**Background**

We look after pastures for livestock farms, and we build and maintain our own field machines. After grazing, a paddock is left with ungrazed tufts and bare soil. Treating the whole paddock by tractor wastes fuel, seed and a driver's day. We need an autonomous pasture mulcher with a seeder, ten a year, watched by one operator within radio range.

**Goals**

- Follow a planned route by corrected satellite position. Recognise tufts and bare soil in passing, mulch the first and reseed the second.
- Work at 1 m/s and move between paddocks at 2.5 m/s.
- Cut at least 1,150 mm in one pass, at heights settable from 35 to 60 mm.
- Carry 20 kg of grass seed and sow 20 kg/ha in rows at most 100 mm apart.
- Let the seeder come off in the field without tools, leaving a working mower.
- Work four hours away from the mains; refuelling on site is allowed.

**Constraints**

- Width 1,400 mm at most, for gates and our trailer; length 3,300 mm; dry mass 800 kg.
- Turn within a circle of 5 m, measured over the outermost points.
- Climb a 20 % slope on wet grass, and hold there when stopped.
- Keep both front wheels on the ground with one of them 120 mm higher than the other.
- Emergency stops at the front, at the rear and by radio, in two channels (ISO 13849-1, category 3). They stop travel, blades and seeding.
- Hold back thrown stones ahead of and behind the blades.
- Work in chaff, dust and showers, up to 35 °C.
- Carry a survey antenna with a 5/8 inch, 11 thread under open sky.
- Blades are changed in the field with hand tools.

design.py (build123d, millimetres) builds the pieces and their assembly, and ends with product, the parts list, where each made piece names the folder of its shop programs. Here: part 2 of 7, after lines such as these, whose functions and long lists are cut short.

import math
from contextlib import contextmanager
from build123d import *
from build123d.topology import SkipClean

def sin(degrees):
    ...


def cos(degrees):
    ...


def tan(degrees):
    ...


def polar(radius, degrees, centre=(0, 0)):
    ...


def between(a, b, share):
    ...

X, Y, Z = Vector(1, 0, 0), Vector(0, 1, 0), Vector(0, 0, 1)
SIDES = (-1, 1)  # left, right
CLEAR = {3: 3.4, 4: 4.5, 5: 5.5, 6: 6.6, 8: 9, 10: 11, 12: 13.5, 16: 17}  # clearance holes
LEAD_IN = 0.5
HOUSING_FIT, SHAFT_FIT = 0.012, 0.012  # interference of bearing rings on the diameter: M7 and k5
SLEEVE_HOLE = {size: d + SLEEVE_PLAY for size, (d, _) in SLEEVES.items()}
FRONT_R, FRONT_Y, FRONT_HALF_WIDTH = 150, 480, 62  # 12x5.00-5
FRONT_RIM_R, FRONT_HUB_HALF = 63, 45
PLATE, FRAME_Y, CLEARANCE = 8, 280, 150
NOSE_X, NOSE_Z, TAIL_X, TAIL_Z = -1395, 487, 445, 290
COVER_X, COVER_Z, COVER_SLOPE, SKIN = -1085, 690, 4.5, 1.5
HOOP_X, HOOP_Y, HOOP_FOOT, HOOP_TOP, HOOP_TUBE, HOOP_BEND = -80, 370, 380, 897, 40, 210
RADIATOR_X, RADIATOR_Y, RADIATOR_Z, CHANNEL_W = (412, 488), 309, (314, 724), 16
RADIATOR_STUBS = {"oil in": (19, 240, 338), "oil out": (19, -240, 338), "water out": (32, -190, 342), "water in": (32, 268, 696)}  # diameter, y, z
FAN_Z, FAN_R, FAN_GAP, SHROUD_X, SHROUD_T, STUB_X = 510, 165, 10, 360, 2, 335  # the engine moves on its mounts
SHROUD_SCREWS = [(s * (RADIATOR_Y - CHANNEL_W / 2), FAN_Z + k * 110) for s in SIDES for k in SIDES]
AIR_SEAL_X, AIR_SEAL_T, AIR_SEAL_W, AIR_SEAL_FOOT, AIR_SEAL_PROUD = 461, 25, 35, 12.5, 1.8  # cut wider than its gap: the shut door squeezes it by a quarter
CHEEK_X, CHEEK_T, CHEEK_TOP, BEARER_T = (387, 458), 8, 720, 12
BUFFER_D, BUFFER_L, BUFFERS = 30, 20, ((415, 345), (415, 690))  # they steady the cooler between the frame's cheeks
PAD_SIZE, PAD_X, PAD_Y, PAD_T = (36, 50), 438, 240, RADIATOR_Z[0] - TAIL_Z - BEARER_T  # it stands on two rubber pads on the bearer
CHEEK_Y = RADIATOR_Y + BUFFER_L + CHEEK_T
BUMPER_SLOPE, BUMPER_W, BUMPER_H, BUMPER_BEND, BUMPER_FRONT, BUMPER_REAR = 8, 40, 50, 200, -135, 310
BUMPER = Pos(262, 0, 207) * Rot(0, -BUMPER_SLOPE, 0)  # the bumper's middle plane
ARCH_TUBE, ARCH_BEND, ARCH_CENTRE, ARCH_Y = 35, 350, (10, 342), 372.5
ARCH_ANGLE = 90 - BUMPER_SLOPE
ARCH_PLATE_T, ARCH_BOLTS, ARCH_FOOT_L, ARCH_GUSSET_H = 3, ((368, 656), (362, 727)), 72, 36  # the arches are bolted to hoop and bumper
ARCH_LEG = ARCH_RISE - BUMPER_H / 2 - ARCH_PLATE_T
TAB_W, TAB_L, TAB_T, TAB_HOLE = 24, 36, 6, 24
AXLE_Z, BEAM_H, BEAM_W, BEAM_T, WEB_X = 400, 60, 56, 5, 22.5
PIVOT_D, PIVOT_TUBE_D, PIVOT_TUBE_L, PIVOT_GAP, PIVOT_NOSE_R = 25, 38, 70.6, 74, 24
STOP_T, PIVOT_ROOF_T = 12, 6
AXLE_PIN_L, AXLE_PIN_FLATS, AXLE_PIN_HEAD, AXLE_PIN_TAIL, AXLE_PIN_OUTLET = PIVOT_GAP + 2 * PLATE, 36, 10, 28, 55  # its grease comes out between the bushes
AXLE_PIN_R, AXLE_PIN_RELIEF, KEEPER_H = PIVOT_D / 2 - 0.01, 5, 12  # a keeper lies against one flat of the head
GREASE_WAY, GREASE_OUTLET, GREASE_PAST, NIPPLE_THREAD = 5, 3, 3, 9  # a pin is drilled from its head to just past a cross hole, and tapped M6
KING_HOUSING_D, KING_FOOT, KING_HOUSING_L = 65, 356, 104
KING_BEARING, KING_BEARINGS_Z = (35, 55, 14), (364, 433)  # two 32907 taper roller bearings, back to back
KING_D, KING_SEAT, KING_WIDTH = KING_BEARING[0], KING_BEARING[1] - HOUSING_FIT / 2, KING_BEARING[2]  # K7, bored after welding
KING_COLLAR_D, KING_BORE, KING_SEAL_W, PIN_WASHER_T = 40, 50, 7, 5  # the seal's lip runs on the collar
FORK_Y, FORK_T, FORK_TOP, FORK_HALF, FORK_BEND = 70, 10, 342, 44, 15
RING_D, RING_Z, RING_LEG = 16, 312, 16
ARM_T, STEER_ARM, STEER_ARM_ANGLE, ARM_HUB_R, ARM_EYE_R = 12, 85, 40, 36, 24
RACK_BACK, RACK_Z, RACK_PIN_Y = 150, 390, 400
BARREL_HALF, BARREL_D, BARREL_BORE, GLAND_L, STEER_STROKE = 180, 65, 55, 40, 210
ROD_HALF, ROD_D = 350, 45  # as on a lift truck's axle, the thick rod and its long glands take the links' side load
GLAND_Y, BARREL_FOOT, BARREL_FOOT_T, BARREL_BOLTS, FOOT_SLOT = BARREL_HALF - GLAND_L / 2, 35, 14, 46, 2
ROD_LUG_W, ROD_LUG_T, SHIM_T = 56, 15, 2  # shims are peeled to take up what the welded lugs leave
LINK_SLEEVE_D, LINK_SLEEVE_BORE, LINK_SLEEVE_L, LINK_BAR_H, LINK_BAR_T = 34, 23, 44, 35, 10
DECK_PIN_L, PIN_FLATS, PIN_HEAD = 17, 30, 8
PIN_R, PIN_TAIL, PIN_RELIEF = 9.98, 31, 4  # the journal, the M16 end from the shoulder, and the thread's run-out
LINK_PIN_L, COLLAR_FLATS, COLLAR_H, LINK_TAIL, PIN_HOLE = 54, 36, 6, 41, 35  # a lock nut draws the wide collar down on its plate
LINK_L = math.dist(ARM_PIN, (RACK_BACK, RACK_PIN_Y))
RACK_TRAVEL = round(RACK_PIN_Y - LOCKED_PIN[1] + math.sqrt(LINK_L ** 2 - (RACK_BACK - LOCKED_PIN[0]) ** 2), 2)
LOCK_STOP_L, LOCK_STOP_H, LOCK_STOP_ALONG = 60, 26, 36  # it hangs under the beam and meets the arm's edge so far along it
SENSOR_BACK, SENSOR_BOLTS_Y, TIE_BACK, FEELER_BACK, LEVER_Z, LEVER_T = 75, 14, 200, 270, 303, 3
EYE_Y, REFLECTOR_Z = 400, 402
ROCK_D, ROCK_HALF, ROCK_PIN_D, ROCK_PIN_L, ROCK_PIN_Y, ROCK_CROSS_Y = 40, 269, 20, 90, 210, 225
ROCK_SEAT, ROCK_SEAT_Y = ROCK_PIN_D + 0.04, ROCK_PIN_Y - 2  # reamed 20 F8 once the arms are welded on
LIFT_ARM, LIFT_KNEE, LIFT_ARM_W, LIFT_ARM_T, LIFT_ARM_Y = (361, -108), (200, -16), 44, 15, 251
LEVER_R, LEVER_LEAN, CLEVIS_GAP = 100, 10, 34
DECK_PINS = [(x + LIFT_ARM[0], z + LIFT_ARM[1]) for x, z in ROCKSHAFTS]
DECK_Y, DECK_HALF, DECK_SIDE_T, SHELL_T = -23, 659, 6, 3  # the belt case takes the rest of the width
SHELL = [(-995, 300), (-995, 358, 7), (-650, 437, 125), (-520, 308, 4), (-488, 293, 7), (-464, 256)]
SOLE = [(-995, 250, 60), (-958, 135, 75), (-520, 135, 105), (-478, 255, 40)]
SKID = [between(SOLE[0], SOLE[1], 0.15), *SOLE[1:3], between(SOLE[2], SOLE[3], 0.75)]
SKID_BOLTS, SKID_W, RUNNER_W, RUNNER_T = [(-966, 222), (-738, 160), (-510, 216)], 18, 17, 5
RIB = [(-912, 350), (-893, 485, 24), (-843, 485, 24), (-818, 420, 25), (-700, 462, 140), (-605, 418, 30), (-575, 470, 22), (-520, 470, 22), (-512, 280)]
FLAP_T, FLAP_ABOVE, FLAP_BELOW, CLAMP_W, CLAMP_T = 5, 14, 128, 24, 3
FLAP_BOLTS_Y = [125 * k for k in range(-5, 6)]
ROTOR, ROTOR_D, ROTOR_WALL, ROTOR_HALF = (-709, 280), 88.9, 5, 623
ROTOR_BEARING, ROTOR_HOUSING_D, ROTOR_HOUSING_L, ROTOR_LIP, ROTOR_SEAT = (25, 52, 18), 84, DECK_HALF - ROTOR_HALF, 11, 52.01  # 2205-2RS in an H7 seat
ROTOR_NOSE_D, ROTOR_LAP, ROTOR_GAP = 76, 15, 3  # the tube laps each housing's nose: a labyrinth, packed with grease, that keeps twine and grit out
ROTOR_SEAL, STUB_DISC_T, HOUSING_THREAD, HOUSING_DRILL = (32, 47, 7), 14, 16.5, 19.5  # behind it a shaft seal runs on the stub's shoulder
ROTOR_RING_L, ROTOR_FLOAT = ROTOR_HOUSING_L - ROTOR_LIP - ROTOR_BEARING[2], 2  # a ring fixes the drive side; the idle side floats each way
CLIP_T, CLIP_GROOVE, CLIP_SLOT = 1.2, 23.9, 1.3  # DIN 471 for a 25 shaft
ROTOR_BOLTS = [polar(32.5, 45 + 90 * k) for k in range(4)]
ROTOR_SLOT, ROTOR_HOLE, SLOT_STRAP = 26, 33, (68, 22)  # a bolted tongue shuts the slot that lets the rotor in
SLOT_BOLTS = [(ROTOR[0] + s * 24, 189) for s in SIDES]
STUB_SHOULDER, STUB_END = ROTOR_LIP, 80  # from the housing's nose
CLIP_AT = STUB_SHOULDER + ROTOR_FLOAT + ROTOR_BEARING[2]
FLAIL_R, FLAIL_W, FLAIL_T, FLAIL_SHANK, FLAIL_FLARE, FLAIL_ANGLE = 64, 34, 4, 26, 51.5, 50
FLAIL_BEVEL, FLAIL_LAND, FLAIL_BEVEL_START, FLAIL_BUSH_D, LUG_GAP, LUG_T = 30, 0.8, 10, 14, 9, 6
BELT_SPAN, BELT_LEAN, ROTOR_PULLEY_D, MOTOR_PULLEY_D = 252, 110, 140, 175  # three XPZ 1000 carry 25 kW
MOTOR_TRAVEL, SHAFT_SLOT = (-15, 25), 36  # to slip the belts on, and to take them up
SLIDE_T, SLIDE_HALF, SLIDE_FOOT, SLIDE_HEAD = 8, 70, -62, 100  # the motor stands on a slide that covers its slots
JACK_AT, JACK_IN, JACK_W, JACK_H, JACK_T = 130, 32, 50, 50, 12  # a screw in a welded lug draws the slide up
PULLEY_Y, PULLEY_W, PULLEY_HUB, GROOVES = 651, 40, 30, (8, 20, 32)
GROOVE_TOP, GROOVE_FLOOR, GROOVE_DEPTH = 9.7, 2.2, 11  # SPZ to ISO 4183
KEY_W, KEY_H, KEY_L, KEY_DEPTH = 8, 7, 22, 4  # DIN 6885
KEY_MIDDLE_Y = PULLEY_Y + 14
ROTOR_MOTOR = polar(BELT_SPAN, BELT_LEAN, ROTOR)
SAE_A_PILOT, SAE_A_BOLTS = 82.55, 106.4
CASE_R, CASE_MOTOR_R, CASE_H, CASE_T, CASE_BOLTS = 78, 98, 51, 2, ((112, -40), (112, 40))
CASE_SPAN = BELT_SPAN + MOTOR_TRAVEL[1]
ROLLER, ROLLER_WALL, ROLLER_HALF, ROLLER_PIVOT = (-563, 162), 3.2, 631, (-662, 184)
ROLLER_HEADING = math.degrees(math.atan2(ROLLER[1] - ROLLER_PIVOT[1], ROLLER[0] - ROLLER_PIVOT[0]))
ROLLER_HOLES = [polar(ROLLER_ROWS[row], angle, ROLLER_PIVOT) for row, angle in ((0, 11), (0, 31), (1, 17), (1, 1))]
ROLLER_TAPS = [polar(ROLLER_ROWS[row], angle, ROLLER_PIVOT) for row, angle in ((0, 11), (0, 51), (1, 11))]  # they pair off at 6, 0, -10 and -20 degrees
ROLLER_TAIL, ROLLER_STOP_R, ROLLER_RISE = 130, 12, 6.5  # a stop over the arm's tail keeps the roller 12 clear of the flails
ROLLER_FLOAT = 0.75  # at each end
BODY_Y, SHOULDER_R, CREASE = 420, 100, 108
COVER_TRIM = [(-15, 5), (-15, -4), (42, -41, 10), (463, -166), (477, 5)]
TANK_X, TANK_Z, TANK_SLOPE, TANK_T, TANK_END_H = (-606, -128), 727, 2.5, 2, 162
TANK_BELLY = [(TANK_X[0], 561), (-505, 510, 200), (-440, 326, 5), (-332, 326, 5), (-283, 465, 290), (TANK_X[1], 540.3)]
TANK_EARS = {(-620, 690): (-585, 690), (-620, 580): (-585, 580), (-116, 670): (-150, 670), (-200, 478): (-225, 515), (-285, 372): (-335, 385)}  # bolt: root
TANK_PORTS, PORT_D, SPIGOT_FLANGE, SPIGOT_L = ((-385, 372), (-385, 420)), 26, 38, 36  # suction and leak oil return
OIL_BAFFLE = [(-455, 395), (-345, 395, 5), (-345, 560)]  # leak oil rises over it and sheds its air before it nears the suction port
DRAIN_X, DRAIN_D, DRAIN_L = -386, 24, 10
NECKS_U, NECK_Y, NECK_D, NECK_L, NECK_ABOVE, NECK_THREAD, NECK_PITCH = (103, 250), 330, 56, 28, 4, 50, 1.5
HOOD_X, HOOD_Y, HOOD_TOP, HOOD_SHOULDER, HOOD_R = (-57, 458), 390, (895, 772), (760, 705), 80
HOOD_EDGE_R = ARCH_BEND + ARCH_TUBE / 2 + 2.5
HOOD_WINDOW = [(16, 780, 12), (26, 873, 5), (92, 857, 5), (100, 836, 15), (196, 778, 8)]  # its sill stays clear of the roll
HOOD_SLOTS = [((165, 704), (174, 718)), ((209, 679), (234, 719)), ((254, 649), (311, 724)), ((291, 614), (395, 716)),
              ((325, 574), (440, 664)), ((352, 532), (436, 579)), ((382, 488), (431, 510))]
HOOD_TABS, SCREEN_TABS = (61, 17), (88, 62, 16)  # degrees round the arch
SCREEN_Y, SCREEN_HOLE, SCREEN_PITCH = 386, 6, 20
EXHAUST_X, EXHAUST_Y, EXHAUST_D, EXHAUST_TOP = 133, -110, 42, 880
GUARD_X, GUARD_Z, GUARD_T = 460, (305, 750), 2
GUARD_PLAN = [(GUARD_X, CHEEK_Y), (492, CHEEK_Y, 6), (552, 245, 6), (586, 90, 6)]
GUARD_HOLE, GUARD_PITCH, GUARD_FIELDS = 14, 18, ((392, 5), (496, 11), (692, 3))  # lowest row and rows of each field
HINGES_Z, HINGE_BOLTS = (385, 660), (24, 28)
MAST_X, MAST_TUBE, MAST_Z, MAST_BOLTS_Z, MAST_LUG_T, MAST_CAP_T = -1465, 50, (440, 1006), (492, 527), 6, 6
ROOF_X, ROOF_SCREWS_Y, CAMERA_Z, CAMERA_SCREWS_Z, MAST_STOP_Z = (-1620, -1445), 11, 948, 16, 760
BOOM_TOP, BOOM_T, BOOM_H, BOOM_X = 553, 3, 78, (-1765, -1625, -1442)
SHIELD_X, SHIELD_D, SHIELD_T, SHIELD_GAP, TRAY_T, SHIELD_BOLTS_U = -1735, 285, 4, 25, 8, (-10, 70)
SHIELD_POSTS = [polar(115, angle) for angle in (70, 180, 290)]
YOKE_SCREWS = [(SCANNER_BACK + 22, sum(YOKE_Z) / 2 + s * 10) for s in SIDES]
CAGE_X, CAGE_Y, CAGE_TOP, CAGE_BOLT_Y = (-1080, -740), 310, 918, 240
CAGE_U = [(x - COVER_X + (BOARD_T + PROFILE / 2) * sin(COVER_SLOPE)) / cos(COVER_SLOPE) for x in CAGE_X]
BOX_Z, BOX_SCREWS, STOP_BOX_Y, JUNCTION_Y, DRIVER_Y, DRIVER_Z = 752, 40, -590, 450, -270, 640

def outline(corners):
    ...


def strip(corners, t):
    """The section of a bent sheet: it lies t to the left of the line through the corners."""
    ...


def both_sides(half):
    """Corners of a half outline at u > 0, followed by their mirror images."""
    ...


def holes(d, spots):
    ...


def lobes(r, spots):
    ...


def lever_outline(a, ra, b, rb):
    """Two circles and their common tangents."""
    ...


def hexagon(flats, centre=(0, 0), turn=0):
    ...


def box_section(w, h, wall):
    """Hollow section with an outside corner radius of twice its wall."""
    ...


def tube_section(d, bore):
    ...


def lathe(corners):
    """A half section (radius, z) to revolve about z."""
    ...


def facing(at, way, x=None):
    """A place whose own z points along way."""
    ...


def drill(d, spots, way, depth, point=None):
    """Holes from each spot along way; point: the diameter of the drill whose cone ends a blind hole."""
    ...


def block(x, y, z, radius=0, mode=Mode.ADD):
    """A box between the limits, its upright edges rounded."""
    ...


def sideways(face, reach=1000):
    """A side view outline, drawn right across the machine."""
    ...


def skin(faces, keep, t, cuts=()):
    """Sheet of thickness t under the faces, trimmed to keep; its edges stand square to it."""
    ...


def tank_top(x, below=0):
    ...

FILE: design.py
def make_tank_wall():
    with BuildPart() as wall:
        with BuildSketch(Plane.XZ):
            add(outline([*TANK_BELLY, tank_top(TANK_X[1], TANK_T), tank_top(TANK_X[0], TANK_T)]))
            for ear, root in TANK_EARS.items():
                add(lever_outline(ear, 14, root, 16))
            holes(CLEAR[8], TANK_EARS)
            holes(PORT_D, TANK_PORTS)
        extrude(amount=TANK_T / 2, both=True)
    return wall.part


def make_spigot(hose, bore):  # the hose is pushed over its bead and clipped
    r, flange, bead = hose / 2, SPIGOT_FLANGE / 2, 0.8
    with BuildPart() as spigot:
        revolve(lathe([(bore / 2, 0), (flange, 0), (flange, 4), (r, 4), (r, SPIGOT_L - 6), (r + bead, SPIGOT_L - 6), (r + bead, SPIGOT_L - 4), (r - 0.4, SPIGOT_L), (bore / 2, SPIGOT_L)]), Axis.Z)
    return spigot.part


def make_tank_belly():
    with BuildPart() as belly:
        with BuildSketch(Plane.XZ):
            add(strip(TANK_BELLY, TANK_T))
        extrude(amount=(BODY_Y - FRAME_Y) / 2 - TANK_T, both=True)
        drill(CLEAR[12], [(DRAIN_X, 0, TANK_BELLY[2][1])], Z, TANK_T)
    return belly.part


def make_oil_baffle():
    with BuildPart() as baffle:
        with BuildSketch(Plane.XZ):
            add(strip(OIL_BAFFLE, TANK_T))
        extrude(amount=-(BODY_Y - FRAME_Y - 2 * TANK_T - 1))
    return baffle.part


def make_drain_boss():
    with BuildPart() as drain:
        extrude(tube_section(DRAIN_D, 12), DRAIN_L)
    return drain.part


def make_tank_end():
    w = BODY_Y - FRAME_Y - 2 * TANK_T
    with BuildPart() as end:
        with BuildSketch(Plane.YZ):
            add(outline([(0, -TANK_END_H), (w, -TANK_END_H), (w, 0, SHOULDER_R - TANK_T + 0.2), (0, 0)]))
        extrude(amount=TANK_T / 2, both=True)
    return end.part


def body_skin(corners, length):
    """The outside of a cover with that section (y, z), along x."""
    with BuildPart() as core:
        with BuildSketch(Plane.YZ.offset(-50)):
            add(outline(corners))
        extrude(amount=length + 100)
    return [f for f in core.faces() if abs(f.normal_at().X) < 0.5 and f.normal_at().Z > -0.5 and f.center().Y * f.normal_at().Y > -1]


def make_tank_cap(side):
    length, lean = (TANK_X[1] - TANK_X[0]) / cos(TANK_SLOPE), tan(TANK_SLOPE)
    faces = body_skin([(side * FRAME_Y, 0), (side * BODY_Y, 0, SHOULDER_R), (side * BODY_Y, -CREASE), (side * FRAME_Y, -CREASE)], length)
    ends = sideways(outline([(-10 * lean, 10), (120 * lean, -120), (length + 120 * lean, -120), (length - 10 * lean, 10)]))
    necks = [Solid.make_cylinder(NECK_D / 2 + 0.9, 100, Plane((u, side * NECK_Y, -50))) for u in NECKS_U]
    with BuildPart() as cap:
        add(skin(faces, ends, TANK_T, necks))
    return cap.part


def make_tank_neck():
    with BuildPart() as neck:
        extrude(tube_section(NECK_D, NECK_THREAD), -NECK_L)
    return neck.part


def cage_bolts():
    return [(u, s * CAGE_BOLT_Y) for u in CAGE_U for s in SIDES]


def make_front_cover():
    faces = body_skin(both_sides([(BODY_Y, -200), (BODY_Y, 0, SHOULDER_R)]), COVER_TRIM[-1][0])
    with BuildPart() as cover:
        add(skin(faces, sideways(outline(COVER_TRIM)), SKIN))
        drill(CLEAR[8], [(u, y, 0) for u, y in cage_bolts()], -Z, SKIN)
    return cover.part


def hood_faces(inset=0):
    """Upright sides, a falling top and a tapering shoulder between them, all rolled into one another."""
    top = [Vector(x, 0, z) for x, z in zip(HOOD_X, HOOD_TOP)]
    with BuildPart() as core:
        block((HOOD_X[0] - 30, HOOD_X[1] + 20), (inset - HOOD_Y, HOOD_Y - inset), (350, 1000))
        normal = (top[1] - top[0]).cross(Y).normalized()
        split(bisect_by=Plane(top[0] - normal * inset, z_dir=normal), keep=Keep.BOTTOM)
        for s in SIDES:
            low = [Vector(x, s * HOOD_Y, z) for x, z in zip(HOOD_X, HOOD_SHOULDER)]
            normal = (low[1] - low[0]).cross(Vector(0, 1, -s)).normalized()
            split(bisect_by=Plane(low[0] - normal * inset, z_dir=normal), keep=Keep.BOTTOM)
        fillet([e for e in core.edges() if abs((e % 0).X) > 0.8 and e.center().Z > 400], HOOD_R - inset)
    return [f for f in core.faces() if abs(f.normal_at().X) < 0.9 and f.normal_at().Z > -0.5]


def make_hood():
    sweep_by, edge_z = 78, ARCH_CENTRE[1] + HOOD_EDGE_R
    tip = polar(10, -sweep_by, polar(HOOD_EDGE_R, 90 - sweep_by, ARCH_CENTRE))
    trim = [(HOOD_X[0], 1000), (HOOD_X[0], edge_z), (ARCH_CENTRE[0] + HOOD_EDGE_R * tan(sweep_by / 2), edge_z, HOOD_EDGE_R), (*tip, 4),
            (398, 418, 10), (404, 460, 12), (HOOD_X[1], 460, 22), (HOOD_X[1], 1000)]
    cuts = [sideways(outline(HOOD_WINDOW)), *(sideways(lever_outline(a, 2, b, 2)) for a, b in HOOD_SLOTS),
            Solid.make_cylinder(EXHAUST_D / 2 + 8, 200, Plane((EXHAUST_X, EXHAUST_Y, 750)))]
    with BuildPart() as hood:
        add(skin(hood_faces(), sideways(outline(trim)), SKIN, cuts))
        drill(CLEAR[6], [(x, -HOOD_Y, z) for x, z in (polar(ARCH_BEND + ARCH_TUBE / 2 + TAB_HOLE, a, ARCH_CENTRE) for a in HOOD_TABS)], Y, 2 * HOOD_Y)
    return hood.part


def make_hood_screen(side):
    faces = [f for f in hood_faces(SKIN + 0.05) if f.center().Y * side > 100]
    border = outline([(4, 758, 8), (16, 877, 4), (102, 857, 4), (225, 768, 6)])
    vents = [sideways(lever_outline((x, 790), 1.5, (x, 834 - 0.6 * max(0, x - 85)), 1.5)) for x in range(40, 141, 10)]
    with BuildPart() as screen:
        add(skin(faces, sideways(border), 1, vents))
    return screen.part


def screen_tabs():
    """Root and heading of each tab that holds a side screen."""
    foot = Plane(BUMPER).from_local_coords((15, 0, BUMPER_H / 2))
    return [*((polar(ARCH_BEND - ARCH_TUBE / 2 - 0.22, a, ARCH_CENTRE), a + 180) for a in SCREEN_TABS), ((foot.X, foot.Z), 90 + BUMPER_SLOPE)]


def make_side_screen():
    r, front = ARCH_BEND - ARCH_TUBE / 2 - 2, HOOP_X + HOOP_TUBE / 2 + 2
    top, low = ARCH_CENTRE[1] + r, Plane(BUMPER).from_local_coords((BUMPER_FRONT, 0, BUMPER_H / 2 + 2))
    foot = polar(ARCH_LEG + ARCH_PLATE_T - 2, -ARCH_ANGLE, polar(r, BUMPER_SLOPE, ARCH_CENTRE))
    with BuildSketch() as blank:
        add(outline([(front, top), (ARCH_CENTRE[0] + r * tan(ARCH_ANGLE / 2), top, r), foot, (low.X, low.Z), (low.X, 365, 70), (front, 365)]))
        holes(CLEAR[6], screws := [polar(TAB_HOLE, heading, root) for root, heading in screen_tabs()])
    grid = [(-35 + SCREEN_PITCH * (i + j % 2 / 2), 265 + SCREEN_PITCH * sin(60) * j) for i in range(22) for j in range(24)]
    vents = [hexagon(SCREEN_HOLE, p) for p in grid if math.dist(p, ARCH_CENTRE) < r - 18 and (p[0] > 145 or p[1] > 385) and min(math.dist(p, q) for q in screws) > 24]
    with BuildPart() as screen:
        extrude(Plane.XZ.offset(-SKIN / 2) * Face(blank.face().outer_wire(), blank.face().inner_wires() + vents), SKIN, dir=-Y, clean=False)
    return screen.part


def hinge_bolts(u):
    return [(u, z + s * HINGE_BOLTS[1] / 2) for z in HINGES_Z for s in SIDES]


def make_radiator_cheek():
    (front, back), foot = CHEEK_X, TAIL_Z + BEARER_T
    with BuildPart() as cheek:
        with BuildSketch(Plane.XZ):
            add(outline([(front, foot), (back, foot), (back, CHEEK_TOP, 4), (front, CHEEK_TOP, 6)]))
            holes(CLEAR[8], BUFFERS)
            holes(5, hinge_bolts(GUARD_X - HINGE_BOLTS[0] / 2))
        extrude(amount=CHEEK_T / 2, both=True)
    return cheek.part


def make_fan_shroud():  # with the cooler's side channels it makes a box over the whole core
    low, high, lap = RADIATOR_Z[0] - SHROUD_T, RADIATOR_Z[1] + SHROUD_T, RADIATOR_X[0] + 5
    with BuildPart() as shroud:
        with BuildSketch(Plane.XZ):
            add(strip([(lap, high), (SHROUD_X, high, 2 * SHROUD_T), (SHROUD_X, low, 2 * SHROUD_T), (lap, low)], SHROUD_T))
        extrude(amount=RADIATOR_Y, both=True)
        with BuildSketch(Plane.YZ.offset(SHROUD_X)):
            lobes(FAN_R + FAN_GAP, [(0, FAN_Z)])
            lobes(CLEAR[6] / 2, SHROUD_SCREWS)
            for d, *at in RADIATOR_STUBS.values():
                lobes(d / 2 + 1, [tuple(at)])
        extrude(amount=SHROUD_T, mode=Mode.SUBTRACT)
    return shroud.part


def make_air_seal():  # keeps the hot air from coming back round the cooler
    side, low, high = CHEEK_Y - GUARD_T + AIR_SEAL_PROUD, GUARD_Z[0] - AIR_SEAL_PROUD, GUARD_Z[1] + AIR_SEAL_PROUD
    with BuildPart() as seal:
        with BuildSketch(Plane.YZ.offset(AIR_SEAL_X)):
            add(outline(both_sides([(side, low), (side, high)])))
            add(outline(both_sides([(side - AIR_SEAL_W, z) for z in (low + AIR_SEAL_FOOT, high - AIR_SEAL_W)])), mode=Mode.SUBTRACT)
        extrude(amount=AIR_SEAL_T)
    return seal.part


def make_radiator_pad():
    with BuildPart() as pad:
        with BuildSketch():
            RectangleRounded(*PAD_SIZE, 5)
        extrude(amount=PAD_T)
    return pad.part


def guard_plan():
    return [(x, y, *r) for y, x, *r in both_sides([(c[1], c[0], *c[2:]) for c in GUARD_PLAN])]


def make_rear_guard():
    plan, punches = guard_plan(), []
    for a, b in zip(plan[1:-2], plan[2:-1]):
        columns = int((math.dist(a[:2], b[:2]) - 44) / GUARD_PITCH) + 1
        along = Vector(b[0] - a[0], b[1] - a[1]).normalized()
        facet = Plane(origin=(*between(a, b, 0.5), 0), x_dir=along, z_dir=along.cross(Z)).offset(-1)
        for low, rows in GUARD_FIELDS:
            for j in range(rows):
                count = columns - j % 2
                spots = [(GUARD_PITCH * (i - (count - 1) / 2), low + GUARD_PITCH * sin(60) * j) for i in range(count)]
                punches += [Solid.extrude(facet * Face(hexagon(GUARD_HOLE, p, 30)), facet.z_dir * (GUARD_T + 2)) for p in spots]
    with BuildPart() as guard:
        with BuildSketch(Plane.XY.offset(GUARD_Z[0])):
            add(strip(plan, -GUARD_T))
        extrude(amount=GUARD_Z[1] - GUARD_Z[0])
        drill(CLEAR[5], [(x, -FRAME_Y - 100, z) for x, z in hinge_bolts(GUARD_X + HINGE_BOLTS[0] / 2)], Y, 2 * FRAME_Y + 200)
        with SkipClean():
            add(Compound(punches), mode=Mode.SUBTRACT, clean=False)
    return guard.part


def make_guard_lid(vented=False):
    with BuildPart() as lid:
        with BuildSketch():
            add(outline(guard_plan()))
            if vented:  # air and chaff leave downward
                window = both_sides([(310, RADIATOR_X[1] + 2, 4), (238, 540, 10), (88, 573, 10)])
                add(outline([(x, y, r) for y, x, r in window]), mode=Mode.SUBTRACT)
        extrude(amount=GUARD_T)
    return lid.part


# ================================================================ front axle
def make_beam_flange(sensor_tab=False):
    with BuildPart() as flange:
        with BuildSketch():
            Rectangle(BEAM_W, 2 * (FRONT_Y - 20))
            holes(KING_HOUSING_D + 0.2, [(0, s * FRONT_Y) for s in SIDES])
            if sensor_tab:
                add(outline([(0, -26), (SENSOR_BACK + 22, -26, 15), (SENSOR_BACK + 22, 26, 15), (0, 26)]))
                holes(CLEAR[5], [(SENSOR_BACK, s * SENSOR_BOLTS_Y) for s in SIDES])
        extrude(amount=BEAM_T)
    return flange.part


def make_beam_web():
    end = FRONT_Y - math.sqrt((KING_HOUSING_D / 2) ** 2 - (WEB_X - BEAM_T / 2) ** 2)
    with BuildPart() as web:
        with BuildSketch(Plane.YZ):
            Rectangle(2 * end, BEAM_H - 2 * BEAM_T)
            holes(PIVOT_TUBE_D + 0.2, [(0, 0)])
        extrude(amount=BEAM_T / 2, both=True)
    return web.part


def sleeve_section(d, bore, length):
    """Half section of a sleeve from z = 0, with a lead-in at each end of its bore."""
    r, c = bore / 2, LEAD_IN
    return lathe([(r + c, 0), (d / 2, 0), (d / 2, length), (r + c, length), (r, length - c), (r, c)])


def make_pivot_tube():
    with BuildPart() as tube:
        revolve(sleeve_section(PIVOT_TUBE_D, PIVOT_D + 3, PIVOT_TUBE_L), Axis.Z)
    return tube.part


def make_kingpin_housing():
    low, high, top, c = KING_BEARINGS_Z[0] + KING_WIDTH - KING_FOOT, KING_BEARINGS_Z[1] - KING_FOOT, KING_HOUSING_L, LEAD_IN
    r, seat, bore = KING_HOUSING_D / 2, KING_SEAT / 2, KING_BORE / 2
    with BuildPart() as housing:
        revolve(lathe([(seat + c, 0), (r, 0), (r, top), (seat + c, top), (seat, top - c), (seat, high), (bore, high), (bore, low), (seat, low), (seat, c)]), Axis.Z)
        drill(5, [(r, 0, REFLECTOR_Z - KING_FOOT)], -X, 12)
    return housing.part


def make_swing_stop():
    with BuildPart() as stop:
        with BuildSketch():
            RectangleRounded(40, 50, 4)
        extrude(amount=STOP_T)
    return stop.part


def make_lock_stop():
    with BuildPart() as stop:
        with BuildSketch(Plane.XZ):
            add(outline([(0, 0), (0, -LOCK_STOP_H), (LOCK_STOP_L / 3, -LOCK_STOP_H, 10), (LOCK_STOP_L, -8, 4), (LOCK_STOP_L, 0)]))
        extrude(amount=STOP_T / 2, both=True)
    return stop.part


def make_lifting_eye():
    with BuildPart() as eye:
        with BuildSketch(Plane.XZ):
            add(outline([(-21, 0), (21, 0), (21, 43, 20), (-21, 43, 20)]))
            holes(22, [(0, 22)])
        extrude(amount=PLATE / 2, both=True)
    return eye.part


def make_cylinder_bracket():
    root, tip, edge = WEB_X + BEAM_T / 2 - RACK_BACK, -BARREL_FOOT - ARM_T, AXLE_Z - RACK_Z
    web = BEAM_H / 2 - BEAM_T - 0.5
    with BuildPart() as bracket:
        with BuildSketch(Plane.XZ):
            add(outline([(root, edge - web), (root + 12, edge - web, 20), (tip, -30), (tip, 30), (root, edge + web)]))
        extrude(amount=ARM_T / 2, both=True)
    return bracket.part


def barrel_bolts():
    return [(i * GLAND_Y, j * BARREL_BOLTS) for i in SIDES for j in SIDES]


def make_cylinder_plate():  # both feet lie on its face; holes locate the left one, slots take the barrel's length
    end, top = BARREL_HALF + 2, BARREL_BOLTS + 18
    with BuildPart() as plate:
        with BuildSketch(Plane.YZ):
            add(outline(both_sides(mirrored([(70, 30, 20), (GLAND_Y - 24, top, 10), (end, top, 10)]))))
            holes(CLEAR[10], barrel_bolts()[:2])
            with Locations(*barrel_bolts()[2:]):
                SlotCenterToCenter(2 * FOOT_SLOT, ARM_T, mode=Mode.SUBTRACT)
        extrude(amount=-ARM_T)
    return plate.part


def make_fork_half():
    drop, y = FORK_TOP - FRONT_R, FORK_Y + FORK_T
    with BuildPart() as fork:  # the U is too deep for the brake: two halves meet under the steering arm
        with BuildSketch(Plane.YZ):
            add(strip([(y, -drop - 30), (y, 0, FORK_BEND + FORK_T), (0, 0)], FORK_T))
        extrude(amount=FORK_HALF, both=True)
        with BuildSketch(Plane.XZ):
            add(outline(both_sides([(FORK_HALF, 10), (FORK_HALF, -44), (19, -drop - 22, 18)])))
            holes(CLEAR[12], [(0, -drop)])
        extrude(amount=y, both=True, mode=Mode.INTERSECT)
        drill(KING_D + 0.2, [(0, 0, 0)], -Z, FORK_T)
    return fork.part


def make_fork_rib():
    with BuildPart() as rib:
        with BuildSketch(Plane.YZ):
            add(outline([(0, 0), (14, -8, 6), (12, -70, 30), (4, -108), (0, -108)]))
        extrude(amount=3, both=True)
    return rib.part


def make_fork_ring():
    r = FORK_Y + FORK_T / 2
    with BuildPart() as ring:
        with BuildLine() as path:
            Line((0, -r), (-RING_LEG, -r))
            ThreePointArc((-RING_LEG, -r), (-RING_LEG - r, 0), (-RING_LEG, r))
            Line((-RING_LEG, r), (0, r))
        with BuildSketch(Plane.YZ):
            with Locations((-r, 0)):
                Circle(RING_D / 2)
        sweep(path=path.line)
    return ring.part


def make_steering_arm():
    with BuildPart() as arm:
        with BuildSketch():
            add(lever_outline((0, 0), ARM_HUB_R, (STEER_ARM, 0), ARM_EYE_R))
            holes(KING_D + 0.2, [(0, 0)])
            holes(16.2, [(STEER_ARM, 0)])
        extrude(amount=ARM_T)
    return arm.part


KINGPIN_L = KING_BEARINGS_Z[1] + KING_WIDTH - 1 - FORK_TOP - ARM_T


def make_kingpin():
    foot, collar, r, lip, top = -ARM_T - FORK_T - 6, KING_BEARINGS_Z[0] - FORK_TOP - ARM_T, KING_D / 2, KING_COLLAR_D / 2, KINGPIN_L
    with BuildPart() as pin:
        revolve(lathe([(0, foot), (r - 1, foot), (r, foot + 1), (r, 0), (lip, 0), (lip, collar - 1.5), (lip - LEAD_IN, collar), (r + LEAD_IN, collar), (r, collar + LEAD_IN),
                       (r, top - 1), (r - 1, top), (0, top)]), Axis.Z)
        drill(10, [(0, 0, top)], -Z, 24)
        drill(8.5, [(0, 0, top)], -Z, 30, point=8.5)
    return pin.part


def make_kingpin_spacer():  # faced to suit, it sets the bearings' play
    with BuildPart() as spacer:
        revolve(sleeve_section(KING_COLLAR_D, KING_D + 0.4, KING_BEARINGS_Z[1] - KING_BEARINGS_Z[0] - KING_WIDTH), Axis.Z)
    return spacer.part


def make_end_washer(d=32, t=3):
    with BuildPart() as washer:
        with BuildSketch():
            Circle(d / 2)
            holes(CLEAR[10], [(0, 0)])
        extrude(amount=t)
    return washer.part


def make_wheel_axle():  # for two 6204 bearings
    seat = FRONT_HUB_HALF - 14
    with BuildPart() as axle:
        revolve(lathe([(0, -FORK_Y), (9.5, -FORK_Y), (10, -FORK_Y + LEAD_IN), (10, -seat), (13, -seat), (13, seat), (10, seat), (10, FORK_Y - LEAD_IN), (9.5, FORK_Y), (0, FORK_Y)]), Axis.Z)
        for s in SIDES:
            drill(12, [(0, 0, s * FORK_Y)], -s * Z, 26)
            drill(10.2, [(0, 0, s * FORK_Y)], -s * Z, 32, point=10.2)
    return axle.part


def make_wheel_spacer():
    with BuildPart() as spacer:
        revolve(sleeve_section(26, 20.2, FORK_Y - FRONT_HUB_HALF), Axis.Z)
    return spacer.part

def make_tie_rod():
    back, feeler, w = TIE_BACK - RACK_BACK, FEELER_BACK - RACK_BACK, ROD_LUG_W / 2
    half = [(235, back + 15, 40), (ROD_HALF, w, 40), (RACK_PIN_Y + 25, w, 25), (RACK_PIN_Y + 25, -w, 25), (ROD_HALF - 14, -w, 10), (228, back - 15, 20)]
    with BuildPart() as rod:
        with BuildSketch():
            add(outline([(c[1], c[0], *c[2:]) for c in both_sides(half)]))
            add(lever_outline((back, 0), 14, (feeler, 0), 10))
            holes(16.2, [(0, s * RACK_PIN_Y) for s in SIDES])
            holes(6, [(feeler, 0)])
        extrude(amount=ARM_T)
    return rod.part


def make_rod_lug():
    foot, w = FORK_TOP + ARM_T - RACK_Z, ROD_LUG_W / 2
    with BuildPart() as lug:
        with BuildSketch(Plane.XZ):
            add(outline([(-w, foot), (w, foot), (w, 25, 24), (-w, 25, 24)]))
            holes(CLEAR[16] + 1, [(0, 0)])
        extrude(amount=ROD_LUG_T / 2, both=True)
    return lug.part


def make_link_sleeve():
    with BuildPart() as sleeve:
        revolve(sleeve_section(LINK_SLEEVE_D, LINK_SLEEVE_BORE, LINK_SLEEVE_L), Axis.Z)
        drill(6, [(LINK_SLEEVE_D / 2, 0, LINK_SLEEVE_L / 2)], -X, 10)
    return sleeve.part


def pin_tail(length, plate):
    """Half section of an M16 end below z = 0: a plain spigot takes the side load in the plate, and the thread runs out just inside it."""
    tip, run_out = -length, LEAD_IN - plate
    return [(0, tip), (6.6, tip), (8, tip + 1.4), (8, run_out), (6.5, run_out), (6.5, run_out + PIN_RELIEF), (8, run_out + PIN_RELIEF), (8, 0)]


def grease_way(top, outlet):
    """From a nipple in a pin's head at z = top to its journal at z = outlet."""
    drill(6, [(0, 0, top)], -Z, NIPPLE_THREAD)
    drill(GREASE_WAY, [(0, 0, top)], -Z, top - outlet + GREASE_PAST, point=GREASE_WAY)
    drill(GREASE_OUTLET, [(0, 0, outlet)], X, PIVOT_D)


def make_deck_pin():
    r, top = PIN_R, DECK_PIN_L + PIN_HEAD
    with BuildPart() as pin:
        revolve(lathe([*pin_tail(PIN_TAIL, PLATE), (r - 0.3, 0), (r, 0.3), (r, DECK_PIN_L), (17.5, DECK_PIN_L), (17.5, top - 2), (14, top), (0, top)]), Axis.Z)
        extrude(Face(hexagon(PIN_FLATS)), top + PIN_TAIL, both=True, mode=Mode.INTERSECT)
        grease_way(top, DECK_PIN_L / 2)
    return pin.part


def make_axle_pin():  # its M20 end lies below z = 0
    r, corner, top, tip, c = AXLE_PIN_R, AXLE_PIN_FLATS / 2 + 3, AXLE_PIN_L + AXLE_PIN_HEAD, -AXLE_PIN_TAIL, LEAD_IN
    with BuildPart() as pin:
        revolve(lathe([(0, tip), (8.3, tip), (10, tip + 1.7), (10, -AXLE_PIN_RELIEF), (8.2, -AXLE_PIN_RELIEF), (8.2, 0), (r - c, 0), (r, c),
                       (r, AXLE_PIN_L), (corner, AXLE_PIN_L), (corner, top - 2), (corner - 4, top), (0, top)]), Axis.Z)
        extrude(Face(hexagon(AXLE_PIN_FLATS)), top, both=True, mode=Mode.INTERSECT)
        grease_way(top, AXLE_PIN_OUTLET)
    return pin.part


def make_pin_keeper():
    with BuildPart() as keeper:
        with BuildSketch():
            RectangleRounded(AXLE_PIN_FLATS, KEEPER_H, 2)
        extrude(amount=PLATE)
    return keeper.part


def make_link_pin():
    r, corner, top, c = PIN_R, COLLAR_FLATS / 2 + 3, LINK_PIN_L, LEAD_IN
    with BuildPart() as pin:
        revolve(lathe([*pin_tail(LINK_TAIL, ARM_T), (corner, 0), (corner, COLLAR_H), (r + c, COLLAR_H), (r, COLLAR_H + c), (r, top - c), (r - c, top), (0, top)]), Axis.Z)
        extrude(Face(hexagon(COLLAR_FLATS)), top, both=True, mode=Mode.INTERSECT)
        drill(10, [(0, 0, top)], -Z, 18)
        drill(8.5, [(0, 0, top)], -Z, 24, point=8.5)
        drill(3.2, [(8, 0, -PIN_HOLE)], -X, 16)
    return pin.part


def make_link_bar():
    with BuildPart() as bar:
        with BuildSketch():
            Rectangle(LINK_BAR_H, LINK_BAR_T)
        extrude(amount=LINK_L - LINK_SLEEVE_D)
    return bar.part


def d_hole(d, flat):
    return Face(Wire.make_circle(d / 2)) & outline([(-d, -d), (flat - d / 2, -d), (flat - d / 2, d), (-d, d)])


def make_sensor_lever():
    near = FEELER_BACK - SENSOR_BACK
    far = math.hypot(near, RACK_TRAVEL)
    with BuildPart() as lever:
        with BuildSketch():
            add(lever_outline((0, 0), 12, (far + 4, 0), 11))
            add(lever_outline((near - 3, 0), 4.15, (far + 3, 0), 4.15), mode=Mode.SUBTRACT)
            add(d_hole(10.1, 9.1), mode=Mode.SUBTRACT)
        extrude(amount=LEVER_T)
    return lever.part


# ================================================================ deck lift
def make_rockshaft():
    r, seat, floor, c = ROCK_D / 2, ROCK_SEAT / 2, ROCK_SEAT_Y, LEAD_IN
    half = [(r, ROCK_HALF), (seat + c, ROCK_HALF), (seat, ROCK_HALF - c), (seat, floor), (9.5, floor), (9.5, floor - 2), (0, floor - 2 - 9.5 / tan(59))]
    with BuildPart() as shaft:
        revolve(lathe([*half, *[(u, -z) for u, z in half[::-1]]]), Axis.Z)
        drill(6, [(r, 0, s * ROCK_CROSS_Y) for s in SIDES], -X, ROCK_D)
    return shaft.part


def make_rock_pin():
    r = ROCK_PIN_D / 2 - 0.01
    with BuildPart() as pin:
        revolve(lathe([(0, 0), (r - 1, 0), (r, 1), (r, ROCK_PIN_L - 1), (r - 1, ROCK_PIN_L), (0, ROCK_PIN_L)]), Axis.Z)
        drill(6, [(r, 0, ROCK_CROSS_Y - ROCK_PIN_Y)], -X, ROCK_PIN_D)
    return pin.part


def make_lift_arm():
    with BuildPart() as arm:
        with BuildSketch(Plane.XZ):
            for s in SIDES:
                add(strip([(0, 0), (*LIFT_KNEE, 90), LIFT_ARM], s * LIFT_ARM_W / 2))
            lobes(33, [(0, 0)])
            lobes(25, [LIFT_ARM])
            holes(ROCK_D + 0.3, [(0, 0)])
            holes(23, [LIFT_ARM])
        extrude(amount=LIFT_ARM_T / 2, both=True)
    return arm.part


def make_lift_lever():
    with BuildPart() as lever:
        with BuildSketch(Plane.XZ):
            add(lever_outline((0, 0), 34, (0, LEVER_R), 22))
            holes(ROCK_D + 0.3, [(0, 0)])
            holes(20.1, [(0, LEVER_R)])
        extrude(amount=PLATE / 2, both=True)
    return lever.part


# ================================================================ deck
def case_bolts():
    return [polar(v, BELT_LEAN + 90, polar(u, BELT_LEAN, ROTOR)) for u, v in CASE_BOLTS]


def rotor_motor_bolts():
    return [polar(s * SAE_A_BOLTS / 2, BELT_LEAN + 90, ROTOR_MOTOR) for s in SIDES]


def make_deck_side(drive=False):
    with BuildPart() as side:
        with BuildSketch(Plane.XZ):
            add(outline([*SOLE[::-1], *SHELL[1:5]]))
            if drive:  # carries the motor, and lets the rotor in from below
                add(lever_outline(ROTOR, 115, polar(CASE_SPAN, BELT_LEAN, ROTOR), CASE_MOTOR_R + 8))
                add(lever_outline(ROTOR_MOTOR, 80, polar(JACK_AT - 5, BELT_LEAN, ROTOR_MOTOR), JACK_W / 2 + 11))
                for d, at in ((SHAFT_SLOT, ROTOR_MOTOR), *((CLEAR[10], p) for p in rotor_motor_bolts())):  # slots to tension the belts
                    add(lever_outline(polar(MOTOR_TRAVEL[0], BELT_LEAN, at), d / 2, polar(MOTOR_TRAVEL[1], BELT_LEAN, at), d / 2), mode=Mode.SUBTRACT)
                add(lever_outline(ROTOR, ROTOR_SLOT / 2, (ROTOR[0], 100), ROTOR_SLOT / 2), mode=Mode.SUBTRACT)
                holes(6, [*case_bolts(), *SLOT_BOLTS])
            holes(ROTOR_HOLE if drive else 24.2, [ROTOR])
            holes(CLEAR[8], [(ROTOR[0] + u, ROTOR[1] + v) for u, v in ROTOR_BOLTS])
            holes(CLEAR[10], [ROLLER_PIVOT, *ROLLER_HOLES])
            holes(6, SKID_BOLTS)
        extrude(amount=DECK_SIDE_T / 2, both=True)
    return side.part


def make_motor_slide():  # own x runs along the belts
    neck, w = SLIDE_HEAD - 4 * SLIDE_T, JACK_W / 2
    half = [(SLIDE_HALF, SLIDE_FOOT, 25), (SLIDE_HALF, 46, 15), (w, neck, 4), (w, SLIDE_HEAD + 1)]
    with BuildPart() as slide:
        with BuildSketch(Plane.XZ):
            add(strip([(SLIDE_FOOT - 1, 0), (SLIDE_HEAD, 0, 3 * SLIDE_T), (SLIDE_HEAD, -JACK_H)], -SLIDE_T))
        extrude(amount=SLIDE_HALF + 1, both=True)
        with BuildSketch():
            add(outline([(u, v, *r) for v, u, *r in both_sides(half)]))
            holes(SAE_A_PILOT + 0.3, [(0, 0)])
            holes(CLEAR[10], [(0, s * SAE_A_BOLTS / 2) for s in SIDES])
        extrude(amount=JACK_H + 1, both=True, mode=Mode.INTERSECT)
        drill(10, [(SLIDE_HEAD, 0, -JACK_IN)], -X, SLIDE_T)
    return slide.part


def make_jack_lug():
    with BuildPart() as lug:
        with BuildSketch(Plane.YZ):
            add(outline(both_sides([(JACK_W / 2, 0), (JACK_W / 2, -JACK_H, 15)])))
            holes(CLEAR[10], [(0, -JACK_IN)])
        extrude(amount=JACK_T)
    return lug.part


def make_slot_tongue():
    with BuildPart() as tongue:
        with BuildSketch(Plane.XZ):
            with Locations(ROTOR):
                Rectangle(ROTOR_SLOT - 0.6, ROTOR[1] - SOLE[1][1] - 0.3, align=(Align.CENTER, Align.MAX))
            holes(ROTOR_HOLE, [ROTOR])
        extrude(amount=DECK_SIDE_T / 2, both=True)
    return tongue.part


def make_slot_strap():
    with BuildPart() as strap:
        with BuildSketch(Plane.XZ):
            with Locations(between(*SLOT_BOLTS, 0.5)):
                RectangleRounded(*SLOT_STRAP, 6)
            holes(CLEAR[6], SLOT_BOLTS)
        extrude(amount=DECK_SIDE_T / 2, both=True)
    return strap.part


def flap_seats():
    """Where the front curtain and the rear flap are bolted on: own x runs down the flap, z stands off the shell."""
    down = Vector(SHELL[5][0] - SHELL[4][0], 0, SHELL[5][1] - SHELL[4][1]).normalized()
    return [facing((SHELL[0][0], 0, SHELL[0][1] + 22), -X, -Z), facing(Vector(SHELL[4][0], 0, SHELL[4][1]) + down * 27, down.cross(Y), down)]


def make_deck_shell():
    with BuildPart() as shell:
        with BuildSketch(Plane.XZ):
            add(strip(SHELL, -SHELL_T))
        extrude(amount=DECK_HALF, both=True)
        for seat in map(Plane, flap_seats()):
            drill(CLEAR[6], [seat.origin + Y * y for y in FLAP_BOLTS_Y], -seat.z_dir, SHELL_T)
    return shell.part


def make_deck_rib():
    with BuildPart() as rib:
        with BuildSketch(Plane.XZ):
            add(outline(RIB))
            add(outline([*SHELL, (SHELL[0][0], SHELL[-1][1])]), mode=Mode.SUBTRACT)
            holes(16.2, DECK_PINS)
        extrude(amount=PLATE / 2, both=True)
    return rib.part


def make_bearing_boss():
    with BuildPart() as hub:
        revolve(lathe([(0, -DECK_SIDE_T + 1), (12, -DECK_SIDE_T + 1), (12, 0), (18, 0), (18, 9.5), (16.5, 11), (0, 11)]), Axis.Z)
        drill(16, [(0, 0, 11)], -Z, 5, point=16)
    return hub.part


def make_skid():
    with BuildPart() as skid:
        with BuildSketch(Plane.XZ):
            add(strip(SKID, SKID_W))
            lobes(15, SKID_BOLTS)
            holes(CLEAR[6], SKID_BOLTS)
        extrude(amount=DECK_SIDE_T / 2, both=True)
    return skid.part


def make_runner():
    with BuildPart() as runner:
        with BuildSketch(Plane.XZ):
            add(strip(SKID, -RUNNER_T))
        extrude(amount=RUNNER_W / 2, both=True)
    return runner.part


def make_flap():
    with BuildPart() as flap:
        with BuildSketch():
            with Locations(((FLAP_BELOW - FLAP_ABOVE) / 2, 0)):
                Rectangle(FLAP_BELOW + FLAP_ABOVE, 2 * DECK_HALF - 2)
            holes(CLEAR[6], [(0, y) for y in FLAP_BOLTS_Y])
        extrude(amount=FLAP_T)
    return flap.part


def make_flap_clamp():
    with BuildPart() as clamp:
        with BuildSketch():
            RectangleRounded(CLAMP_W, 2 * DECK_HALF - 2, 3)
            holes(CLEAR[6], [(0, y) for y in FLAP_BOLTS_Y])
        extrude(amount=CLAMP_T)
    return clamp.part


def make_rotor_tube():
    with BuildPart() as tube:
        extrude(tube_section(ROTOR_D, ROTOR_D - 2 * ROTOR_WALL), ROTOR_HALF + ROTOR_LAP, both=True)
    return tube.part


KEY_MIDDLE = KEY_MIDDLE_Y - DECK_Y - ROTOR_HALF


def keyseat(middle, radius):
    with BuildSketch(Plane((radius - KEY_DEPTH, 0, middle), x_dir=Z, z_dir=X)) as seat:
        SlotOverall(KEY_L, KEY_W)
    return seat.sketch


def make_rotor_stub(drive=False):  # a jig holds its disc inside the tube for welding
    spigot, r, land, back = ROTOR_D / 2 - ROTOR_WALL - 0.15, (ROTOR_BEARING[0] + SHAFT_FIT) / 2, ROTOR_SEAL[0] / 2, -ROTOR_GAP - STUB_DISC_T
    shoulder, end = (STUB_SHOULDER, STUB_END) if drive else (STUB_SHOULDER + ROTOR_FLOAT, CLIP_AT + CLIP_SLOT + 2.2)
    groove = [] if drive else [(r, CLIP_AT), (CLIP_GROOVE / 2, CLIP_AT), (CLIP_GROOVE / 2, CLIP_AT + CLIP_SLOT), (r, CLIP_AT + CLIP_SLOT)]
    with BuildPart() as stub:
        revolve(lathe([(0, back), (spigot - 1, back), (spigot, back + 1), (spigot, -ROTOR_GAP), (land, -ROTOR_GAP), (land, shoulder - 1.5), (land - LEAD_IN, shoulder),
                       (r, shoulder), *groove, (r, end - LEAD_IN), (r - LEAD_IN, end), (0, end)]), Axis.Z)
        if drive:
            drill(10, [(0, 0, end)], -Z, 22)
            drill(8.5, [(0, 0, end)], -Z, 28, point=8.5)
            extrude(keyseat(KEY_MIDDLE, ROTOR_BEARING[0] / 2), KEY_H, dir=X, mode=Mode.SUBTRACT)
    return stub.part


def make_flail_lug():
    with BuildPart() as lug:
        with BuildSketch(Plane.XZ):
            add(lever_outline((0, 25), 24, (0, FLAIL_R), 15))
            holes(ROTOR_D, [(0, 0)])
            holes(10.5, [(0, FLAIL_R)])
        extrude(amount=LUG_T / 2, both=True)
    return lug.part


def flail_blank():
    with BuildPart() as blank:
        with BuildSketch(Plane.YZ):
            add(strip([(0, -FLAIL_W), (0, FLAIL_SHANK, 14), polar(FLAIL_FLARE, 90 - FLAIL_ANGLE, (0, FLAIL_SHANK))], -FLAIL_T))
        extrude(amount=FLAIL_W / 2, both=True)
        with BuildSketch(Plane.XZ):
            add(lever_outline((0, 0), FLAIL_W / 2, (0, 100), FLAIL_W / 2))
            holes(FLAIL_BUSH_D + 0.5, [(0, 0)])
        extrude(amount=60, both=True, mode=Mode.INTERSECT)
    return blank.part


def make_flail():
    flare = Plane((0, 0, FLAIL_SHANK), x_dir=-X, z_dir=(0, sin(FLAIL_ANGLE), cos(FLAIL_ANGLE))).offset(FLAIL_BEVEL_START)
    run = (FLAIL_T - FLAIL_LAND) / tan(FLAIL_BEVEL)
    with BuildPart() as flail:
        add(flail_blank())
        with BuildSketch(flare):  # both edges cut, so that the blade can be turned round
            for s in SIDES:
                add(outline([(s * (FLAIL_W / 2 + run), 2 * (FLAIL_LAND - FLAIL_T)), (s * (FLAIL_W / 2 + run), 0), (s * (FLAIL_W / 2 - run), 0)]))
        extrude(amount=FLAIL_FLARE, mode=Mode.SUBTRACT)
    return flail.part


def make_flail_bush():
    with BuildPart() as bush:
        revolve(sleeve_section(FLAIL_BUSH_D, 10.2, LUG_GAP), Axis.Z)
    return bush.part


def make_rotor_housing():
    r, nose, seat, seal, top, c = ROTOR_HOUSING_D / 2, ROTOR_NOSE_D / 2, ROTOR_SEAT / 2, ROTOR_SEAL[1] / 2, ROTOR_HOUSING_L, LEAD_IN
    shoulder, bolt_holes = ROTOR_LAP + ROTOR_GAP, [(u, v, top) for u, v in ROTOR_BOLTS]
    with BuildPart() as housing:
        revolve(lathe([(seal + c, 0), (nose - 1, 0), (nose, 1), (nose, shoulder), (r, shoulder), (r, top - 1), (r - 1, top), (seat + c, top), (seat, top - c),
                       (seat, ROTOR_LIP), (22, ROTOR_LIP), (22, ROTOR_SEAL[2]), (seal, ROTOR_SEAL[2]), (seal, c)]), Axis.Z)
        drill(8, bolt_holes, -Z, HOUSING_THREAD)
        drill(6.8, bolt_holes, -Z, HOUSING_DRILL, point=6.8)
    return housing.part


def make_locating_ring():
    with BuildPart() as ring:
        revolve(sleeve_section(51.8, 46, ROTOR_RING_L), Axis.Z)
    return ring.part


def make_pulley_spacer():
    with BuildPart() as spacer:
        revolve(sleeve_section(31, 25.2, PULLEY_Y - DECK_Y - DECK_HALF + ROTOR_RING_L), Axis.Z)
    return spacer.part


PULLEY_BORE = ROTOR_BEARING[0] + 0.05
KEYWAY_TO = ROTOR_BEARING[0] / 2 + 3.3


def make_pulley(pitch_d):
    r, bore = pitch_d / 2 + 2, PULLEY_BORE / 2
    grooves = [p for z in GROOVES for p in ((r, z - GROOVE_TOP / 2), (r - GROOVE_DEPTH, z - GROOVE_FLOOR / 2), (r - GROOVE_DEPTH, z + GROOVE_FLOOR / 2), (r, z + GROOVE_TOP / 2))]
    with BuildPart() as pulley:
        revolve(lathe([(bore, 0), (r, 0), *grooves, (r, PULLEY_W), (r - 18, PULLEY_W), (r - 18, PULLEY_HUB), (bore, PULLEY_HUB)]), Axis.Z)
        block((0, KEYWAY_TO), (-KEY_W / 2, KEY_W / 2), (0, PULLEY_HUB), mode=Mode.SUBTRACT)
    return pulley.part


def case_outline(inset=0):
    return lever_outline((0, 0), CASE_R - inset, (CASE_SPAN, 0), CASE_MOTOR_R - inset)


def make_case_wrap():
    taper = math.degrees(math.asin((CASE_MOTOR_R - CASE_R) / CASE_SPAN))
    with BuildPart() as wrap:
        with BuildSketch():
            add(case_outline())
            add(case_outline(CASE_T), mode=Mode.SUBTRACT)
            with Locations(Rot(0, 0, -taper) * Pos(CASE_SPAN / 2, -CASE_R)):
                Rectangle(1, 10, mode=Mode.SUBTRACT)
        extrude(amount=CASE_H)
    return wrap.part


def make_case_face():
    with BuildPart() as face:
        with BuildSketch():
            add(case_outline())
            holes(CLEAR[6], CASE_BOLTS)
        extrude(amount=CASE_T)
    return face.part


def make_case_post():
    with BuildPart() as post:
        extrude(tube_section(12, 7), CASE_H)
    return post.part


def make_roller_tube():
    with BuildPart() as tube:
        extrude(tube_section(ROTOR_D, ROTOR_D - 2 * ROLLER_WALL), ROLLER_HALF, both=True)
    return tube.part


def make_roller_end():  # for a 6204 bearing
    spigot, seat = ROTOR_D / 2 - ROLLER_WALL - 0.15, (47 - HOUSING_FIT) / 2
    with BuildPart() as end:
        revolve(lathe([(20, -13), (spigot, -13), (spigot, 0), (ROTOR_D / 2, 0), (ROTOR_D / 2, 6), (seat + LEAD_IN, 6), (seat, 6 - LEAD_IN), (seat, -8), (20, -8)]), Axis.Z)
    return end.part


def make_roller_arm():
    _, high, far = ROLLER_TAPS
    with BuildPart() as arm:
        with BuildSketch(Plane.XZ):
            add(lever_outline(ROLLER_PIVOT, 15, high, 14))
            add(lever_outline(high, 14, far, 14))
            add(lever_outline(far, 14, ROLLER, 18))
            add(lever_outline(ROLLER_PIVOT, 15, ROLLER, 18))
            add(outline([ROLLER_PIVOT, ROLLER, far, high]))
            add(lever_outline(ROLLER, ROLLER_STOP_R, polar(ROLLER_TAIL, ROLLER_HEADING, ROLLER_PIVOT), ROLLER_STOP_R))
            holes(10, [ROLLER_PIVOT, *ROLLER_TAPS])
            holes(16.2, [ROLLER])
        extrude(amount=DECK_SIDE_T / 2, both=True)
    return arm.part


def make_roller_stop():
    with BuildPart() as stop:
        with BuildSketch():
            Circle(ROLLER_STOP_R)
            holes(10, [(0, 0)])  # for a plug weld
        extrude(amount=DECK_SIDE_T)
    return stop.part


ROLLER_COLLAR = DECK_HALF - DECK_SIDE_T - ROLLER_HALF - 6


def make_roller_stub():
    collar, tip = ROLLER_COLLAR - ROLLER_FLOAT, ROLLER_COLLAR + 14
    with BuildPart() as stub:
        revolve(lathe([(0, -DECK_SIDE_T + 1), (8, -DECK_SIDE_T + 1), (8, 0), (13, 0), (13, collar), (10, collar), (10, tip - LEAD_IN), (9.5, tip), (0, tip)]), Axis.Z)
    return stub.part


# ================================================================ mast
def make_mast():
    with BuildPart() as mast:
        extrude(box_section(MAST_TUBE, MAST_TUBE, 3), MAST_Z[1] - MAST_Z[0])
        drill(SLEEVE_HOLE[10], [(0, -MAST_TUBE, z - MAST_Z[0]) for z in MAST_BOLTS_Z], Y, 2 * MAST_TUBE)
        for size, middle, half in ((5, CAMERA_Z, CAMERA_SCREWS_Z), (4, MAST_STOP_Z, BOX_SCREWS / 2)):
            screws = [(0, 0, middle + s * half - MAST_Z[0]) for s in SIDES]
            drill(CLEAR[size], screws, -X, MAST_TUBE)
            drill(11, screws, X, MAST_TUBE)  # the screws and their key pass here
    return mast.part


def make_mast_cap():
    with BuildPart() as cap:
        with BuildSketch():
            RectangleRounded(MAST_TUBE, MAST_TUBE, 6)
            holes(5, [(0, s * ROOF_SCREWS_Y) for s in SIDES])
        extrude(amount=MAST_CAP_T)
    return cap.part


def make_roof():
    with BuildPart() as roof:
        with BuildSketch(Plane.YZ.offset(ROOF_X[0] - MAST_X)):
            add(strip(both_sides([(74, -32), (44, 0, 5)]), 2))
        extrude(amount=ROOF_X[1] - ROOF_X[0])
        drill(CLEAR[5], [(0, s * ROOF_SCREWS_Y, 0) for s in SIDES], -Z, 2)
    return roof.part


BOOM_Y = MAST_TUBE / 2 + MAST_LUG_T + BOOM_T


def make_boom():
    with BuildPart() as boom:
        with BuildSketch(Plane.YZ.offset(BOOM_X[0])):
            add(strip(both_sides([(BOOM_Y, -BOOM_H), (BOOM_Y, 0, 2 * BOOM_T + 1)]), BOOM_T))
        extrude(amount=BOOM_X[2] - BOOM_X[0])
        with BuildSketch(Plane.XZ):
            add(outline([(BOOM_X[0] - 1, -SHIELD_GAP + 1), (BOOM_X[1], -SHIELD_GAP + 1, 4), (BOOM_X[1], -BOOM_H - 1), (BOOM_X[0] - 1, -BOOM_H - 1)]))
            add(outline([(MAST_X - 29, 1), (MAST_X - 29, -11, 3), (BOOM_X[2] + 1, -11), (BOOM_X[2] + 1, 1)]))
            lobes(CLEAR[10] / 2, [(MAST_X, z - BOOM_TOP) for z in MAST_BOLTS_Z])
            lobes(CLEAR[5] / 2, [(x, z - BOOM_TOP) for x, z in YOKE_SCREWS])
        extrude(amount=BOOM_Y, both=True, mode=Mode.SUBTRACT)
        drill(CLEAR[6], [(SHIELD_X + u, 0, 0) for u in SHIELD_BOLTS_U], -Z, BOOM_T)
    return boom.part


def make_shield():
    with BuildPart() as shield:
        with BuildSketch():
            Circle(SHIELD_D / 2)
            holes(CLEAR[6], [*SHIELD_POSTS, *((u, 0) for u in SHIELD_BOLTS_U)])
        extrude(amount=SHIELD_T)
    return shield.part
